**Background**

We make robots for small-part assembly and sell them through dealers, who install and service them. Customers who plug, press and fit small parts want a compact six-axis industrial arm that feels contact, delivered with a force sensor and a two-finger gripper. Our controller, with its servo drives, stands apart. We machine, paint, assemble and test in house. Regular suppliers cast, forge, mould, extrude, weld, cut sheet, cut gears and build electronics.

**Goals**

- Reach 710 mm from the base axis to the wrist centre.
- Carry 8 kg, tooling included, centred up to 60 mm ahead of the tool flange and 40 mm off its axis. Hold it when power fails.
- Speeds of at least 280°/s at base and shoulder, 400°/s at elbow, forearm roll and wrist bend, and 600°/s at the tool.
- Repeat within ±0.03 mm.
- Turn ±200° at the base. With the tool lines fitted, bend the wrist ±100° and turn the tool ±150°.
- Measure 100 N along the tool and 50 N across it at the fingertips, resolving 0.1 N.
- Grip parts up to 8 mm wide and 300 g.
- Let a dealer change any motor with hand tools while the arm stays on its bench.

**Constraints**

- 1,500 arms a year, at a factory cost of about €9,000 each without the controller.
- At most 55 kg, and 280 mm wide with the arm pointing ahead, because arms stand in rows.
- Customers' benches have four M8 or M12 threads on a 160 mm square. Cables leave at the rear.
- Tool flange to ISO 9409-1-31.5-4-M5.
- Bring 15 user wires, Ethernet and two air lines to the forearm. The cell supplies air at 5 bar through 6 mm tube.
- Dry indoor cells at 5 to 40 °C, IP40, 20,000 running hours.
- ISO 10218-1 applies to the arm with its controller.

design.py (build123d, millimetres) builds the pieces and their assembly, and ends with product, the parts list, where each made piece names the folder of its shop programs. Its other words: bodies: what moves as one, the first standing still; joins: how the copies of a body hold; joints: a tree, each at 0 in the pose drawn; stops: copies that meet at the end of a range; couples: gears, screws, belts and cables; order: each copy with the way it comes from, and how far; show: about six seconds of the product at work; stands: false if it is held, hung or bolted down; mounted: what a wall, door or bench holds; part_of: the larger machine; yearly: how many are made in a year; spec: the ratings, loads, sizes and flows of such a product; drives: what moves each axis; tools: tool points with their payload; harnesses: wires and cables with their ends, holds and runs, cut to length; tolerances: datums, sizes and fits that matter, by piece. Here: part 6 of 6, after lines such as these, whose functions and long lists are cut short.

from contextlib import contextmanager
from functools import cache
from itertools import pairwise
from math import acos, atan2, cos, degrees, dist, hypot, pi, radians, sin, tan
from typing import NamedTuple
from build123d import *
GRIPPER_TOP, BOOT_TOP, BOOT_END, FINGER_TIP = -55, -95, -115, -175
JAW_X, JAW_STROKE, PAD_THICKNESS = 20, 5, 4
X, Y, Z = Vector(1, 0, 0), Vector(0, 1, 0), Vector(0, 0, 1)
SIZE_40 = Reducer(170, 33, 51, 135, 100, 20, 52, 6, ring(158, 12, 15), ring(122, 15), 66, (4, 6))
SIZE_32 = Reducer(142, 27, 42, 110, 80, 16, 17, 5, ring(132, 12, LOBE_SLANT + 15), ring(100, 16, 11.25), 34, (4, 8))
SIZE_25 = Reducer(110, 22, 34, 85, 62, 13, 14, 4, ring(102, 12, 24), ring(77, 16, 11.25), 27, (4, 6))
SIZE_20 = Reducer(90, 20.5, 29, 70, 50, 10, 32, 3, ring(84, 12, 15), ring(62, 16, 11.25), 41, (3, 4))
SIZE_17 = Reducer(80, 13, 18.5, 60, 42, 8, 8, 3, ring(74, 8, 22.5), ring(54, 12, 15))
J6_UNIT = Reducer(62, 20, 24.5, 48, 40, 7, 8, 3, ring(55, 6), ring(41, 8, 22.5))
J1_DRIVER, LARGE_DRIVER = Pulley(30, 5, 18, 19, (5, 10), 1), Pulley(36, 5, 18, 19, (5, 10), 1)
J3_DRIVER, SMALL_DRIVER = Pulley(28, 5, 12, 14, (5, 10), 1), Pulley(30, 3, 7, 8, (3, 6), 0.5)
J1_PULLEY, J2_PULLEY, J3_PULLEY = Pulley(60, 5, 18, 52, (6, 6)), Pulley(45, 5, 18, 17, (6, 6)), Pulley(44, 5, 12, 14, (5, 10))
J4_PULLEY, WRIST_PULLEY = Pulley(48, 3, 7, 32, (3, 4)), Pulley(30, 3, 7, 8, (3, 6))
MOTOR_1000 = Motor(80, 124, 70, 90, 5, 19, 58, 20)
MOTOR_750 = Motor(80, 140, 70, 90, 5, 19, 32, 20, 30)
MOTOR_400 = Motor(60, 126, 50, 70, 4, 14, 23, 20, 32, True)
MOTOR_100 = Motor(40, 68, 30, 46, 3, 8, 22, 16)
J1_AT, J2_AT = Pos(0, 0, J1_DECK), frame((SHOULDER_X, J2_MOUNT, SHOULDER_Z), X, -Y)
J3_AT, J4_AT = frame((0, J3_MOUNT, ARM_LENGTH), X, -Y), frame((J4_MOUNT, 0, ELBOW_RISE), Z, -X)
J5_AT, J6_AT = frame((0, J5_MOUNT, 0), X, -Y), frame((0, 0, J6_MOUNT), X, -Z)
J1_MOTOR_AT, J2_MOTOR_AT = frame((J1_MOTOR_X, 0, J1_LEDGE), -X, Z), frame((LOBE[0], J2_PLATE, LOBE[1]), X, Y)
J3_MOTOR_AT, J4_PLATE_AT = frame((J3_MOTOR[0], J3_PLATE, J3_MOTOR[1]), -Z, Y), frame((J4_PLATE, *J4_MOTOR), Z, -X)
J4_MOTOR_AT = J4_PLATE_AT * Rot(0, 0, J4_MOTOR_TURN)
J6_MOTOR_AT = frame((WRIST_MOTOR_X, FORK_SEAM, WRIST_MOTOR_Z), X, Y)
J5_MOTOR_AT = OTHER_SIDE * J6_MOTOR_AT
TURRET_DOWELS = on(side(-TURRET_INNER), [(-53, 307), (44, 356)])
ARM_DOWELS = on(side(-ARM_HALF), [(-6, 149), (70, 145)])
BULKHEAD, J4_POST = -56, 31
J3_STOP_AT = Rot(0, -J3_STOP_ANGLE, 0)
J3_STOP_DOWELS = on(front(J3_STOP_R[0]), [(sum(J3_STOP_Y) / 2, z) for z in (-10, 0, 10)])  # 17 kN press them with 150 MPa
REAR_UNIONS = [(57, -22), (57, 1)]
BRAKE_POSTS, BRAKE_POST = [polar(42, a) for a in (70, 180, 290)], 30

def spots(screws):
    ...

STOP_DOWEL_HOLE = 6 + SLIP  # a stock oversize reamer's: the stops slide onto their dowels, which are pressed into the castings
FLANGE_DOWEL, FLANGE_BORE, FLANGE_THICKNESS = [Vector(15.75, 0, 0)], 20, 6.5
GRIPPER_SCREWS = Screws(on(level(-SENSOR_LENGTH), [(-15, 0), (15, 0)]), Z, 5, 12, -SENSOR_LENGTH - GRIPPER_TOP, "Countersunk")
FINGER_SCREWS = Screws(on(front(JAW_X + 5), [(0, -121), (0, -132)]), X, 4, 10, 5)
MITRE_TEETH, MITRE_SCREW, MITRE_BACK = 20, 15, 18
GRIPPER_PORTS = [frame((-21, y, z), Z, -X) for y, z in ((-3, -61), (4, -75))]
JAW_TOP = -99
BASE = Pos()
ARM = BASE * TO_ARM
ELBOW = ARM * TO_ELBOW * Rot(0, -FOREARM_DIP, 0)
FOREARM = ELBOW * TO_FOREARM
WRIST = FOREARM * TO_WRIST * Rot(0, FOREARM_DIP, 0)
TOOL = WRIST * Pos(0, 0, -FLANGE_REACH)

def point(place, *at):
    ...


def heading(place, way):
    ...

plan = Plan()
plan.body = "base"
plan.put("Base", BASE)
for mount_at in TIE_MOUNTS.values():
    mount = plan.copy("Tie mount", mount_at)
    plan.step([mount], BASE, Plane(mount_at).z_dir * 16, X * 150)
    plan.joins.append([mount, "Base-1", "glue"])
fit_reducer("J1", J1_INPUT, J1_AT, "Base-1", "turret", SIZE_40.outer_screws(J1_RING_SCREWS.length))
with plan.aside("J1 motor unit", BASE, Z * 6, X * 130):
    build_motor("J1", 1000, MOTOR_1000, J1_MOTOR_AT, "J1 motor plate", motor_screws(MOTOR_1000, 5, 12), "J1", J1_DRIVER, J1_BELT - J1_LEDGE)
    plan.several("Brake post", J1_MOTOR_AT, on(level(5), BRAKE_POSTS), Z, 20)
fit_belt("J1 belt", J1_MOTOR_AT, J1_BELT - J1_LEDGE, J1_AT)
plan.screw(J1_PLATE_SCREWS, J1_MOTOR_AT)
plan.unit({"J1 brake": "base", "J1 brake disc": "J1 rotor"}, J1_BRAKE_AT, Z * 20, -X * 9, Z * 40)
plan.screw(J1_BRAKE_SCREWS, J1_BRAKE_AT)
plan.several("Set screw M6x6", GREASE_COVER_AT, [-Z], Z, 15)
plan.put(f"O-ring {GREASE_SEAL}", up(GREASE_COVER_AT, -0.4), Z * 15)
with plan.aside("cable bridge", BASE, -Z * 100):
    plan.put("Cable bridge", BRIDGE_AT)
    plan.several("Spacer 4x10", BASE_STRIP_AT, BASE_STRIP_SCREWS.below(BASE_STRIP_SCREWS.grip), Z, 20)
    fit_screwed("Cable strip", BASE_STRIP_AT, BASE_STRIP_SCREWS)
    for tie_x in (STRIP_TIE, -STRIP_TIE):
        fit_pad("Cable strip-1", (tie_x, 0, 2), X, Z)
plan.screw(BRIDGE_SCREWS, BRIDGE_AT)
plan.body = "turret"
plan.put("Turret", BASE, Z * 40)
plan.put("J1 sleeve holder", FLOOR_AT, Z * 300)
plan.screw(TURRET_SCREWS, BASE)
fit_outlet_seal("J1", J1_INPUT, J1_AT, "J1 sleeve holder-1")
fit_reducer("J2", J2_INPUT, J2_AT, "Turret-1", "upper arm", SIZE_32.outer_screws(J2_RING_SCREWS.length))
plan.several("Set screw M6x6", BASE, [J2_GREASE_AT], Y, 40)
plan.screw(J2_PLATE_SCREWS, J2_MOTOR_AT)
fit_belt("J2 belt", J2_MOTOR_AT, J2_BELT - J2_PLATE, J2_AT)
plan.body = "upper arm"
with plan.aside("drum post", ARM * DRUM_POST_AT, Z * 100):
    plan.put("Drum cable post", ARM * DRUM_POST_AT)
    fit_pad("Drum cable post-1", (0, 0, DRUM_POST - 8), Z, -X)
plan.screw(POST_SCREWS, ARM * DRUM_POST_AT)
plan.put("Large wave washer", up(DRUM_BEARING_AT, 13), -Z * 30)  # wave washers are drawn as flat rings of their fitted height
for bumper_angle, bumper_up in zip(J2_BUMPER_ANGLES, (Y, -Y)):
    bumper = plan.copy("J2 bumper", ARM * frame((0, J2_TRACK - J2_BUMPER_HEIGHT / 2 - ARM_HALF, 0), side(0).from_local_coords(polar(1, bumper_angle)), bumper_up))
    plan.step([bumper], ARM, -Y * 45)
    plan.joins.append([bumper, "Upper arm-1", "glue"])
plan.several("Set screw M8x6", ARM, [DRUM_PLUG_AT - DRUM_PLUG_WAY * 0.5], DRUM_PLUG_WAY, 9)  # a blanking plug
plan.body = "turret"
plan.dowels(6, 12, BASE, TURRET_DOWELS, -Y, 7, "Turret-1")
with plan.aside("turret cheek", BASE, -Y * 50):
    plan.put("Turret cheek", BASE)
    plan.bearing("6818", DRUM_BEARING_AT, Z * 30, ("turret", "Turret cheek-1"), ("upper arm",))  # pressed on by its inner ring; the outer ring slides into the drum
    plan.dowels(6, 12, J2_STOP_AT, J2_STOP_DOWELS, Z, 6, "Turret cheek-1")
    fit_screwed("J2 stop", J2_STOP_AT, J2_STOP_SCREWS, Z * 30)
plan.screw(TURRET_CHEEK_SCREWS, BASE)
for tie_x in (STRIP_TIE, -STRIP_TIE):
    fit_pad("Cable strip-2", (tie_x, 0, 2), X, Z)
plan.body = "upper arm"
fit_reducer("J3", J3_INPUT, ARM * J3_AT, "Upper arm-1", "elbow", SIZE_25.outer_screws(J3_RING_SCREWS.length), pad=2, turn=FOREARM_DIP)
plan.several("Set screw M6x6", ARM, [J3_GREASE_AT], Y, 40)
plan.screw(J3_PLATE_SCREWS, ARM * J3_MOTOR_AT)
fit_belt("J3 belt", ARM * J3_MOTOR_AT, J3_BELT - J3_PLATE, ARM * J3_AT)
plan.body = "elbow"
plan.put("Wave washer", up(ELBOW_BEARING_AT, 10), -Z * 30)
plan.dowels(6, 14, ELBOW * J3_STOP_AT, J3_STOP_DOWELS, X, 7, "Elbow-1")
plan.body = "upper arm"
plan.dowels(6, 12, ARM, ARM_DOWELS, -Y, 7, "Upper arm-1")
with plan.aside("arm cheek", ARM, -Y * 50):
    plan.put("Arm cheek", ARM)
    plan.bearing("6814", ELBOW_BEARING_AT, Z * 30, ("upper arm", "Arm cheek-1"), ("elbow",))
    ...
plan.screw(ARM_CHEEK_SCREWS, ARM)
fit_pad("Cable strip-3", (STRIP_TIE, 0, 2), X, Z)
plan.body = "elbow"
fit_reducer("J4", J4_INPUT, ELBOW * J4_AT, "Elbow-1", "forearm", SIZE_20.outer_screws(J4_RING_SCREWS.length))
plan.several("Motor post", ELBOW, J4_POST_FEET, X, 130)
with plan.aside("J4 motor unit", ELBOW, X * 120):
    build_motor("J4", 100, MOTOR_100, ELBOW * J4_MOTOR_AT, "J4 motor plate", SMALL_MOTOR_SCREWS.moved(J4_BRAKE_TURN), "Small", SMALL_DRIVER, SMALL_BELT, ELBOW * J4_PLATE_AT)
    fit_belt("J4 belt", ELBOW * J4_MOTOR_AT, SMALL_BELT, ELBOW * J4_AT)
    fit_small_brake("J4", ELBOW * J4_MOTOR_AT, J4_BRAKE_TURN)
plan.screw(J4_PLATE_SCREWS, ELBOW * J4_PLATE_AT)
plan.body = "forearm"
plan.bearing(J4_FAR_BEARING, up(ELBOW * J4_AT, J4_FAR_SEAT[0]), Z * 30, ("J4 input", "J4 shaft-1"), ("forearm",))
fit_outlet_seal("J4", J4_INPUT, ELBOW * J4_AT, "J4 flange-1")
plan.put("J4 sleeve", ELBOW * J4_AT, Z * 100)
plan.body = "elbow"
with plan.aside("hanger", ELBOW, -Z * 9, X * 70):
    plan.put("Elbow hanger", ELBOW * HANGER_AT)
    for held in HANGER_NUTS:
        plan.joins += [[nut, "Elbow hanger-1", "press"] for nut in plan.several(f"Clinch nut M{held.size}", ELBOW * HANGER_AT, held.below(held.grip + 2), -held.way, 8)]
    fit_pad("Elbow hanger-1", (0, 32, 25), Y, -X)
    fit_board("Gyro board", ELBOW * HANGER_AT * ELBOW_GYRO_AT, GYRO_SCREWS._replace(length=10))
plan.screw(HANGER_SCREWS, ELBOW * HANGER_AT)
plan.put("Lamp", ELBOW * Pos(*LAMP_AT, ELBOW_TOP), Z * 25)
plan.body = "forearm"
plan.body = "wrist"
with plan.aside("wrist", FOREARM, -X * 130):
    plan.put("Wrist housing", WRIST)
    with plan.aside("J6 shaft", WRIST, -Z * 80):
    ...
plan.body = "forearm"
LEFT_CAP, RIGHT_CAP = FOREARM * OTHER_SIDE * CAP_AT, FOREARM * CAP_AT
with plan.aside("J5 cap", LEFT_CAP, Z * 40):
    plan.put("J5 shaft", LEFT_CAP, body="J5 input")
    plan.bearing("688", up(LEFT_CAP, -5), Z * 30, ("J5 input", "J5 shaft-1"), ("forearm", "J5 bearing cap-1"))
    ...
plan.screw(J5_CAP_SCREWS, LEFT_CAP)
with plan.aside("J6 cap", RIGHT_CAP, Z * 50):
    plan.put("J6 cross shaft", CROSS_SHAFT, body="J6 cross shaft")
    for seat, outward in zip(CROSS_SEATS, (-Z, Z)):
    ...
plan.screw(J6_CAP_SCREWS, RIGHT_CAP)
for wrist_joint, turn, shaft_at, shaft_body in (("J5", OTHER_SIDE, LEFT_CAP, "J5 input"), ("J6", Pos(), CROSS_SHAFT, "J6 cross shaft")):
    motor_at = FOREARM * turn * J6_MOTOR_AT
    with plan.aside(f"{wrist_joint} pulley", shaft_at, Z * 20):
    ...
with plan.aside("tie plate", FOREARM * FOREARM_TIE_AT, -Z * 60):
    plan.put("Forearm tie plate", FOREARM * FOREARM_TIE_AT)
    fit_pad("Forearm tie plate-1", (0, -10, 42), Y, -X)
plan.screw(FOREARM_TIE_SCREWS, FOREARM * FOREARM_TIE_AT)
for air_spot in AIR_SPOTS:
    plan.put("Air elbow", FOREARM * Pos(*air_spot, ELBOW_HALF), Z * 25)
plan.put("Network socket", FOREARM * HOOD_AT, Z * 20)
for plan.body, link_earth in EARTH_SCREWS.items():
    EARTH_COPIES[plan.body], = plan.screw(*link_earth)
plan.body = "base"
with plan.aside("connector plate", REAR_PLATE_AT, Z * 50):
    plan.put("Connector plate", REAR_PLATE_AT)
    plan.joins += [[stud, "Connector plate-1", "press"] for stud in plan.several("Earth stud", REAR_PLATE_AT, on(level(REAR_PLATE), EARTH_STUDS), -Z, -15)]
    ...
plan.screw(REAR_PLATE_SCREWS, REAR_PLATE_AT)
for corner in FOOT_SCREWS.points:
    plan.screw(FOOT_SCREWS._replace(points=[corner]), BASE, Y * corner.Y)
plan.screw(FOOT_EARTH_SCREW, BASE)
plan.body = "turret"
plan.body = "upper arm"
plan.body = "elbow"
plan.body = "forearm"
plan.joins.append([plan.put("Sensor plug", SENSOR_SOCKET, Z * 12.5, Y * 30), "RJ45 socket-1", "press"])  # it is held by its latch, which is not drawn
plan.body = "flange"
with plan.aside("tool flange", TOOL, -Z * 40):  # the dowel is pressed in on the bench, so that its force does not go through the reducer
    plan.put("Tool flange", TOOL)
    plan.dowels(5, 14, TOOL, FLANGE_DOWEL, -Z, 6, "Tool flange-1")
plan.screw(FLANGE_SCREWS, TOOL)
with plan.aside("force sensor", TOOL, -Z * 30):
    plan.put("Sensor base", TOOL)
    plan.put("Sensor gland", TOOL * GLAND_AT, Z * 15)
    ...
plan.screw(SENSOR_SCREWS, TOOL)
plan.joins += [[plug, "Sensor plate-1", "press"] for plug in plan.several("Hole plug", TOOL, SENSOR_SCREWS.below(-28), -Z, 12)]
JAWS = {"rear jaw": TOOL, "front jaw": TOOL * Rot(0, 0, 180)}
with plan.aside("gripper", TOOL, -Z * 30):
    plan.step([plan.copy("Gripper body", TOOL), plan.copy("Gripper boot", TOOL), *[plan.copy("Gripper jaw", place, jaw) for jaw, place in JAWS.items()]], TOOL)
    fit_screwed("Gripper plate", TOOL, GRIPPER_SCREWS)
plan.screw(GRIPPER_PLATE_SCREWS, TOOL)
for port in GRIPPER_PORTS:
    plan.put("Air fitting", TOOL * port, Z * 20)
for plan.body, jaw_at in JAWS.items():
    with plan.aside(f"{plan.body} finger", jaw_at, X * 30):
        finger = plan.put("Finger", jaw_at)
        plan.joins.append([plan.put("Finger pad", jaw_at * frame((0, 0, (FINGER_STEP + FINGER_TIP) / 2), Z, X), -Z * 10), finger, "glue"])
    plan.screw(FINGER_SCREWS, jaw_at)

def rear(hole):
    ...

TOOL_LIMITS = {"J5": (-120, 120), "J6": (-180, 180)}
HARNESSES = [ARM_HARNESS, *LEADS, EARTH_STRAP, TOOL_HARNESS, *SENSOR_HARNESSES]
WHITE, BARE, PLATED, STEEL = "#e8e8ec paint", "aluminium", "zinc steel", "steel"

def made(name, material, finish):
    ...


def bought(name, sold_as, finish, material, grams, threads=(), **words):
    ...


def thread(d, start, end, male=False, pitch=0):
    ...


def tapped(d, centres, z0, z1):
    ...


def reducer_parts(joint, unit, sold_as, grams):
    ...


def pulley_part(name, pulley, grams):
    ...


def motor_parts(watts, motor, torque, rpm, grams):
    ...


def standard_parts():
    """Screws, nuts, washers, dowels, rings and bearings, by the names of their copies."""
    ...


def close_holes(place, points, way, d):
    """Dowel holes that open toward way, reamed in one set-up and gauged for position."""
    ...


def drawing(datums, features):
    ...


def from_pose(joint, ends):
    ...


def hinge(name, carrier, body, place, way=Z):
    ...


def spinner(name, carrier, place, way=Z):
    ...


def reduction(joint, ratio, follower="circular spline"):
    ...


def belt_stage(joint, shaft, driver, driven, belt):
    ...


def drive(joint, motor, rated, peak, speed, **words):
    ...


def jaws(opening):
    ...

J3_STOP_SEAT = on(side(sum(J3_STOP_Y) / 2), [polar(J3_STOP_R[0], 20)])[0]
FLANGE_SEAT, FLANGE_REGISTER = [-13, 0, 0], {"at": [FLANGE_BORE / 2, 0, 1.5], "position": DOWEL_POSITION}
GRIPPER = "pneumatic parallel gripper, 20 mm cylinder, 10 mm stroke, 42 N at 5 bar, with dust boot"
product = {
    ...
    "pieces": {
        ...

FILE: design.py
        **made("J6 bearing cap", "aluminium 6061-T6", BARE),
        **made("Socket hood", "aluminium 6061-T6", BARE),
        **made("Gripper plate", "aluminium 6061-T6", BARE),
        **made("Finger", "aluminium 7075-T6", BARE),
        **made("Sensor adapter", "aluminium 7075-T6", "nickel"),
        **made("Sensor base", "aluminium 7075-T6", "nickel"),
        **made("Sensor plate", "aluminium 7075-T6", "nickel"),
        **made("Sensor sleeve", "aluminium 7075-T6", "nickel"),
        **made("Brass pad", "brass C360", "brass"),
        **made("Finger pad", "rubber NBR", "#4a2812 rubber"),
        **made("J2 bumper", "TPU", "black rubber"),
        **made("J3 bumper", "TPU", "light grey rubber"),
        **made("Gyro board", "FR4", "green plastic"),
        **made("Battery board", "FR4", "green plastic"),
        **made("Sensor board", "FR4", "green plastic"),
        **bought("J6 reducer case", "flat strain wave reducer unit size 17, 50:1, with crossed roller bearing", STEEL, "alloy steel 42CrMo4", 220),
        **bought("J6 reducer output", "flat strain wave reducer unit size 17, 50:1, with crossed roller bearing", STEEL, "alloy steel 42CrMo4", 180, tapped(3, J6_UNIT.inner, J6_UNIT.width, J6_UNIT.width - 7)),
        **bought("J6 wave generator", "flat strain wave reducer unit size 17, 50:1, with crossed roller bearing", STEEL, "alloy steel 42CrMo4", 60),
        **bought("J1 seal", "radial shaft seal 55x72x7 FKM", "black rubber", "rubber FKM", 21),
        **bought("J2 seal", "radial shaft seal 20x42x6 NBR", "black rubber", "rubber NBR", 11),
        **bought("J3 seal", "radial shaft seal 15x28x6 NBR", "black rubber", "rubber NBR", 5),
        **bought("J4 seal", "radial shaft seal 35x44x4 NBR", "black rubber", "rubber NBR", 4),
        **bought("J1 outlet seal", "radial shaft seal 50x58x4 FKM", "black rubber", "rubber FKM", 6),
        **bought("J4 outlet seal", "radial shaft seal 30x37x4 NBR", "black rubber", "rubber NBR", 3),
        **pulley_part("J1 motor pulley", J1_DRIVER, 77),
        **pulley_part("Large motor pulley", LARGE_DRIVER, 114),
        **pulley_part("J3 motor pulley", J3_DRIVER, 48),
        **pulley_part("Small motor pulley", SMALL_DRIVER, 12),
        **pulley_part("J1 pulley", J1_PULLEY, 226),
        **pulley_part("J2 pulley", J2_PULLEY, 171),
        **pulley_part("J3 pulley", J3_PULLEY, 109),
        **pulley_part("J4 pulley", J4_PULLEY, 14),
        **pulley_part("Wrist pulley", WRIST_PULLEY, 10),
        **bought("J1 belt", "timing belt HTD 550-5M-15, glass cord", "black rubber", "rubber CR", 20),
        **bought("J2 belt", "timing belt HTD 505-5M-15, glass cord", "black rubber", "rubber CR", 19),
        **bought("J3 belt", "timing belt HTD 520-5M-9, glass cord", "black rubber", "rubber CR", 11),
        **bought("J4 belt", "timing belt HTD 222-3M-6, glass cord", "black rubber", "rubber CR", 2),
        **bought("Wrist belt", "timing belt HTD 345-3M-6, glass cord", "black rubber", "rubber CR", 3),
        **bought("J1 brake", "spring-applied holding brake 24 V 10 W, 3.2 N m", PLATED, "steel C45", 380),
        **bought("J1 brake disc", "spring-applied holding brake 24 V 10 W, 3.2 N m", STEEL, "steel C45", 60),
        **bought("Small brake", "spring-applied holding brake 24 V 5 W, 0.32 N m", PLATED, "steel C45", 50),
        **bought("Small brake disc", "spring-applied holding brake 24 V 5 W, 0.32 N m", STEEL, "steel C45", 8),
        **bought("Mitre gear", "mitre gear, module 1, 20 teeth, case-hardened, 6 mm bore, hub tapped M3", STEEL, "case-hardening steel 16MnCr5", 16, [thread(3, (8, 0, MITRE_SCREW), (3, 0, MITRE_SCREW))]),

        **bought("Brake post", "hexagon standoff M4x30, male-female", PLATED, "free-cutting steel 11SMnPb30", 8, [thread(4, (0, 0, 0), (0, 0, -5), True), *tapped(4, [(0, 0)], BRAKE_POST, BRAKE_POST - 19)]),
        **bought("Motor post", "aluminium hexagon standoff 10 x 31, M4 male-female", BARE, "aluminium 6061-T6", 7, [thread(4, (0, 0, 0), (0, 0, -8), True), *tapped(4, [(0, 0)], J4_POST, J4_POST - 12)]),
        **bought("Spacer 3x2", "spacer sleeve 3.2x6x2", PLATED, "free-cutting steel 11SMnPb30", 0.3),
        **bought("Spacer 3x10", "spacer sleeve 3.2x5x10", PLATED, "free-cutting steel 11SMnPb30", 1),
        **bought("Spacer 3x5", "spacer sleeve 3.2x6x5", PLATED, "free-cutting steel 11SMnPb30", 0.8),
        **bought("Spacer 4x10", "spacer sleeve 4.2x8x10", PLATED, "free-cutting steel 11SMnPb30", 2.9),
        **bought("Spacer 8x4.5", "spacer sleeve 8.2x11x4.5", PLATED, "free-cutting steel 11SMnPb30", 1.5),
        **bought("Wave washer", "wave spring washer for 90 mm bearings, 3.5 free and 1.2 fitted", "blackened steel", "spring steel", 5),
        **bought("Large wave washer", "wave spring washer for 115 mm bearings, 4 free and 1.2 fitted", "blackened steel", "spring steel", 8),
        **bought("Spacer 8x4", "hardened spacer sleeve 8.2x13x4", "blackened steel", "steel C45", 2.5),
        **bought("Power socket", "circular panel inlet, 25 crimp pins, earth first, 400 V 7.5 A, three keys, M25 mounting", "black plastic", "PA6-GF30 V0", 60, [thread(25, (0, 0, 0), (0, 0, -9), True, 1.5)]),
        **bought("Signal socket", "screened circular panel socket, 55 crimp sockets, 50 V 3 A, five keys, M25 mounting", "black paint", "aluminium 6061-T6", 70, [thread(25, (0, 0, 0), (0, 0, -9), True, 1.5)]),
        **bought("Release socket", "M12 panel socket, 8 contacts, A-coded, 30 V 2 A", "nickel", "brass C360", 14, [thread(12, (0, 0, 0), (0, 0, -9), True, 1)]),
        **bought("Socket nut", "lock nut M25x1.5", "nickel", "brass C360", 10, [thread(25, (0, 0, 0), (0, 0, 4), pitch=1.5)]),
        **bought("Air union", "push-in bulkhead reducing union, 6 mm to 4 mm tube", "nickel", "brass C360", 18, [thread(12, (0, 0, 0), (0, 0, -10), True, 1)]),
        **bought("Union nut", "lock nut M12x1", "nickel", "brass C360", 3, [thread(12, (0, 0, 0), (0, 0, 4), pitch=1)]),
        **bought("Air elbow", "push-in bulkhead elbow for 4 mm tube", "light grey plastic", "brass C360", 12, [thread(10, (0, 0, 0), (0, 0, -6), True)]),
        **bought("Air fitting", "push-in fitting M5 for 4 mm tube", "nickel", "brass C360", 4, [thread(5, (0, 0, 0), (0, 0, -3.5), True)]),
        **bought("D-sub socket", "D-sub panel socket, 15 crimp contacts, high density", "black plastic", "PBT-GF30 V0", 9),
        **bought("RJ45 socket", "RJ45 panel socket, screened", "black plastic", "PBT-GF30 V0", 8),
        **bought("Network socket", "RJ45 surface socket, screened", "nickel", "PBT-GF30 V0", 7),
        **bought("Sensor plug", "RJ45 plug in a hood", "black plastic", "PA6-GF30 V0", 14),
        **bought("Brake supply", "brake power supply 24 V 2.5 A, potted", "black plastic", "PBT-GF30 V0", 25),
        **bought("Converter", "DC/DC converter 24 V to 5 V 1 A, potted", "black plastic", "PBT-GF30 V0", 22),
        **bought("Lamp", "LED panel lamp 24 V 0.5 W, orange, with leads", "#e8480f plastic", "PC", 6, [thread(10, (0, 0, 0), (0, 0, -5), True)]),
        **bought("Sensor gland", "angled EMC cable feed-through M6, screen clamped all round, with four leads", "nickel", "brass C360", 4, [thread(6, (0, 0, 0), (0, 0, -5), True)]),
        **bought("Quartz package", "two-axis quartz shear force element in a ceramic package", "gold", "ceramic", 2),
        **bought("Quartz shim", "lapped precision shim 10x10x0.5, edges broken, graded in steps of 0.005", STEEL, "stainless steel 420", 0.4),
        **bought("Sensor O-ring", "O-ring 74x1.5 NBR", "black rubber", "rubber NBR", 0.5),
        **bought("Hole plug", "ribbed blanking plug for a 6.5 mm hole", "black rubber", "rubber NBR", 0.4),
        **bought("Gripper body", GRIPPER, BARE, "aluminium 6063-T6", 190,
                 tapped(5, spots(GRIPPER_SCREWS), GRIPPER_TOP, GRIPPER_TOP - 8) + [thread(5, point(port), point(port, 0, 0, -3.6)) for port in GRIPPER_PORTS]),
        **bought("Gripper jaw", GRIPPER, STEEL, "stainless steel 420", 25, [thread(4, p, p - X * 6) for p in FINGER_SCREWS.below(FINGER_SCREWS.grip)]),
        **bought("Gripper boot", GRIPPER, "black rubber", "rubber CR", 15),
        **bought("Tie mount", "self-adhesive cable tie mount 20x20", "white plastic", "PA6", 1),
        **bought("Tie saddle", "screw-on cable tie saddle 11x8.6 for M3", "white plastic", "PA6", 0.3),
        **bought("Chafe pad", "self-adhesive rubber pad 20x10x1", "black rubber", "rubber CR", 0.3),
        **reducer_parts("J1", SIZE_40, "strain wave reducer size 40, 50:1, hollow, with crossed roller bearing", 5100),
        **reducer_parts("J2", SIZE_32, "strain wave reducer size 32, 80:1, with crossed roller bearing", 2940),
        **reducer_parts("J3", SIZE_25, "strain wave reducer size 25, 50:1, with crossed roller bearing", 1310),
        **reducer_parts("J4", SIZE_20, "strain wave reducer size 20, 50:1, hollow, with crossed roller bearing", 810),
        **reducer_parts("J5", SIZE_17, "flat strain wave reducer size 17, 80:1, with crossed roller bearing", 420),
        **motor_parts(1000, MOTOR_1000, 3.18, 6000, 3100),
        **motor_parts(750, MOTOR_750, 2.39, 6000, 2900),
        **motor_parts(400, MOTOR_400, 1.27, 6500, 1700),
        **motor_parts(100, MOTOR_100, 0.32, 6500, 420),
        **standard_parts(),
    },
    "bodies": plan.bodies,
    "joins": plan.joins,
    "joints": [
        hinge("J1", "base", "turret", J1_AT), hinge("J2", "turret", "upper arm", ARM, Y), hinge("J3", "upper arm", "elbow", ELBOW, Y),
        hinge("J4", "elbow", "forearm", ELBOW * J4_AT), hinge("J5", "forearm", "wrist", WRIST, Y), hinge("J6", "wrist", "flange", TOOL, -Z),
        spinner("J1 input", "base", J1_AT), spinner("J1 rotor", "base", J1_MOTOR_AT),
        spinner("J2 input", "turret", J2_AT, -Z), spinner("J2 rotor", "turret", J2_MOTOR_AT),
        spinner("J3 input", "upper arm", ARM * J3_AT, -Z), spinner("J3 rotor", "upper arm", ARM * J3_MOTOR_AT),
        spinner("J4 input", "elbow", ELBOW * J4_AT), spinner("J4 rotor", "elbow", ELBOW * J4_MOTOR_AT),
        spinner("J5 input", "forearm", LEFT_CAP), spinner("J5 rotor", "forearm", FOREARM * J5_MOTOR_AT),
        # The cross shaft runs in the forearm's cap; its turn is counted from the wrist, where its gear meshes
        spinner("J6 input", "wrist", WRIST * J6_AT), spinner("J6 cross shaft", "wrist", RIGHT_CAP), spinner("J6 rotor", "forearm", FOREARM * J6_MOTOR_AT),
        *[{"name": jaw, "type": "slide", "on": "flange", "moves": jaw, "at": point(place, JAW_X / 2, 0, JAW_TOP - 3), "axis": heading(place, X), "range": [0, JAW_STROKE]} for jaw, place in JAWS.items()],
    ],
    "stops": [{"joint": jaw, "at": JAW_STROKE, "between": [f"Gripper jaw-{k}", "Gripper body-1"]} for k, jaw in enumerate(JAWS, 1)],
    "couples": [
        reduction("J1", 51), reduction("J2", 81), reduction("J3", 51), reduction("J4", 51), reduction("J5", 80, "flexspline"), reduction("J6", -50, "reducer output"),
        {"follows": "J6 cross shaft", "drive": "J6 input", "ratio": -1, "between": ["Mitre gear-2", "Mitre gear-1"]},
        belt_stage("J1", "J1 input", "J1 motor pulley-1", "J1 pulley-1", "J1 belt-1"),
        belt_stage("J2", "J2 input", "Large motor pulley-1", "J2 pulley-1", "J2 belt-1"),
        belt_stage("J3", "J3 input", "J3 motor pulley-1", "J3 pulley-1", "J3 belt-1"),
        belt_stage("J4", "J4 input", "Small motor pulley-1", "J4 pulley-1", "J4 belt-1"),
        belt_stage("J5", "J5 input", "Small motor pulley-2", "Wrist pulley-1", "Wrist belt-1"),
        belt_stage("J6", "J6 cross shaft", "Small motor pulley-3", "Wrist pulley-2", "Wrist belt-2"),
    ],
    "drives": [
        drive("J1", "1000 W-1", 220, 660, 331), drive("J2", "750 W-1", 153, 395, 332), drive("J3", "400 W-1", 51, 127, 450),
        drive("J4", "100 W-1", 17, 53, 450), drive("J5", "100 W-2", 16.6, 37, 450), drive("J6", "100 W-3", 9.4, 23, 720, **{"with": "J5"}),
        *[{"joint": jaw, "by": ["Gripper body-1", f"Gripper jaw-{k}"], "rated": 42, "peak": 42, "speed": 50} for k, jaw in enumerate(JAWS, 1)],
    ],
    "tools": [{"on": "Tool flange-1", "at": point(TOOL), "payload_kg": 8, "limits": {joint: from_pose(joint, ends) for joint, ends in TOOL_LIMITS.items()}}],
    "tolerances": {
        "Turret": drawing([point(BASE, *(TURRET_DOWELS[0] + X * 5))], close_holes(BASE, TURRET_DOWELS, -Y, 6)),
        "Turret cheek": drawing([point(BASE, *(TURRET_DOWELS[0] + X * 5))], close_holes(BASE, TURRET_DOWELS, Y, 6)),
        "Upper arm": drawing([point(Pos(), *(ARM_DOWELS[0] + X * 5))], close_holes(Pos(), ARM_DOWELS, -Y, 6)),
        "Arm cheek": drawing([point(Pos(), *(ARM_DOWELS[0] + X * 5))], close_holes(Pos(), ARM_DOWELS, Y, 6)),
        "Elbow": drawing([point(J3_STOP_AT, *J3_STOP_SEAT)], close_holes(J3_STOP_AT, J3_STOP_DOWELS, X, 6)),
        "J3 stop": drawing([point(Pos(), *J3_STOP_SEAT)], close_holes(Pos(), J3_STOP_DOWELS, -X, STOP_DOWEL_HOLE)),
        "Tool flange": drawing([FLANGE_SEAT, FLANGE_REGISTER["at"]], [FLANGE_REGISTER, *close_holes(Pos(), FLANGE_DOWEL, -Z, 5)]),
        "Sensor adapter": drawing([FLANGE_SEAT, FLANGE_REGISTER["at"]], [FLANGE_REGISTER, *close_holes(Pos(), FLANGE_DOWEL, Z, 5)]),
    },
    "harnesses": HARNESSES,
    "order": plan.steps,
    "show": [
        {"move": {"J1": -35, "J2": -40, "J3": 5, "J5": 35, "J6": -35, **jaws(JAW_STROKE)}, "seconds": 1.3},
        {"move": jaws(0), "seconds": 0.4},
        {"move": {"J1": 10, "J2": 5, "J3": 10, "J5": 15, "J6": 0}, "seconds": 1.1},
        {"move": {"J1": 70, "J2": -25, "J3": 40, "J4": 80, "J5": 45, "J6": 60}, "seconds": 1.4},
        {"move": jaws(JAW_STROKE), "seconds": 0.4},
        {"move": {"J1": 0, "J2": 0, "J3": 0, "J4": 0, "J5": 0, "J6": 0, **jaws(0)}, "seconds": 1.4},
    ],
    "stands": False,
    "mounted": ["Base-1"],
    "part_of": "robot cell",
    "spec": {"grams": 49900, "ip": 40, "mates": [["Tool flange-1", "PCD 31.5"], ["Base-1", "holes 160"]],
             "flows": [{"of": "air", "bar": 5, "in": point(rear(hole), 0, 0, 12), "out": point(TOOL * port, 0, 0, -2), "bore": 2} for hole, port in zip(REAR_UNIONS, GRIPPER_PORTS)]},
}
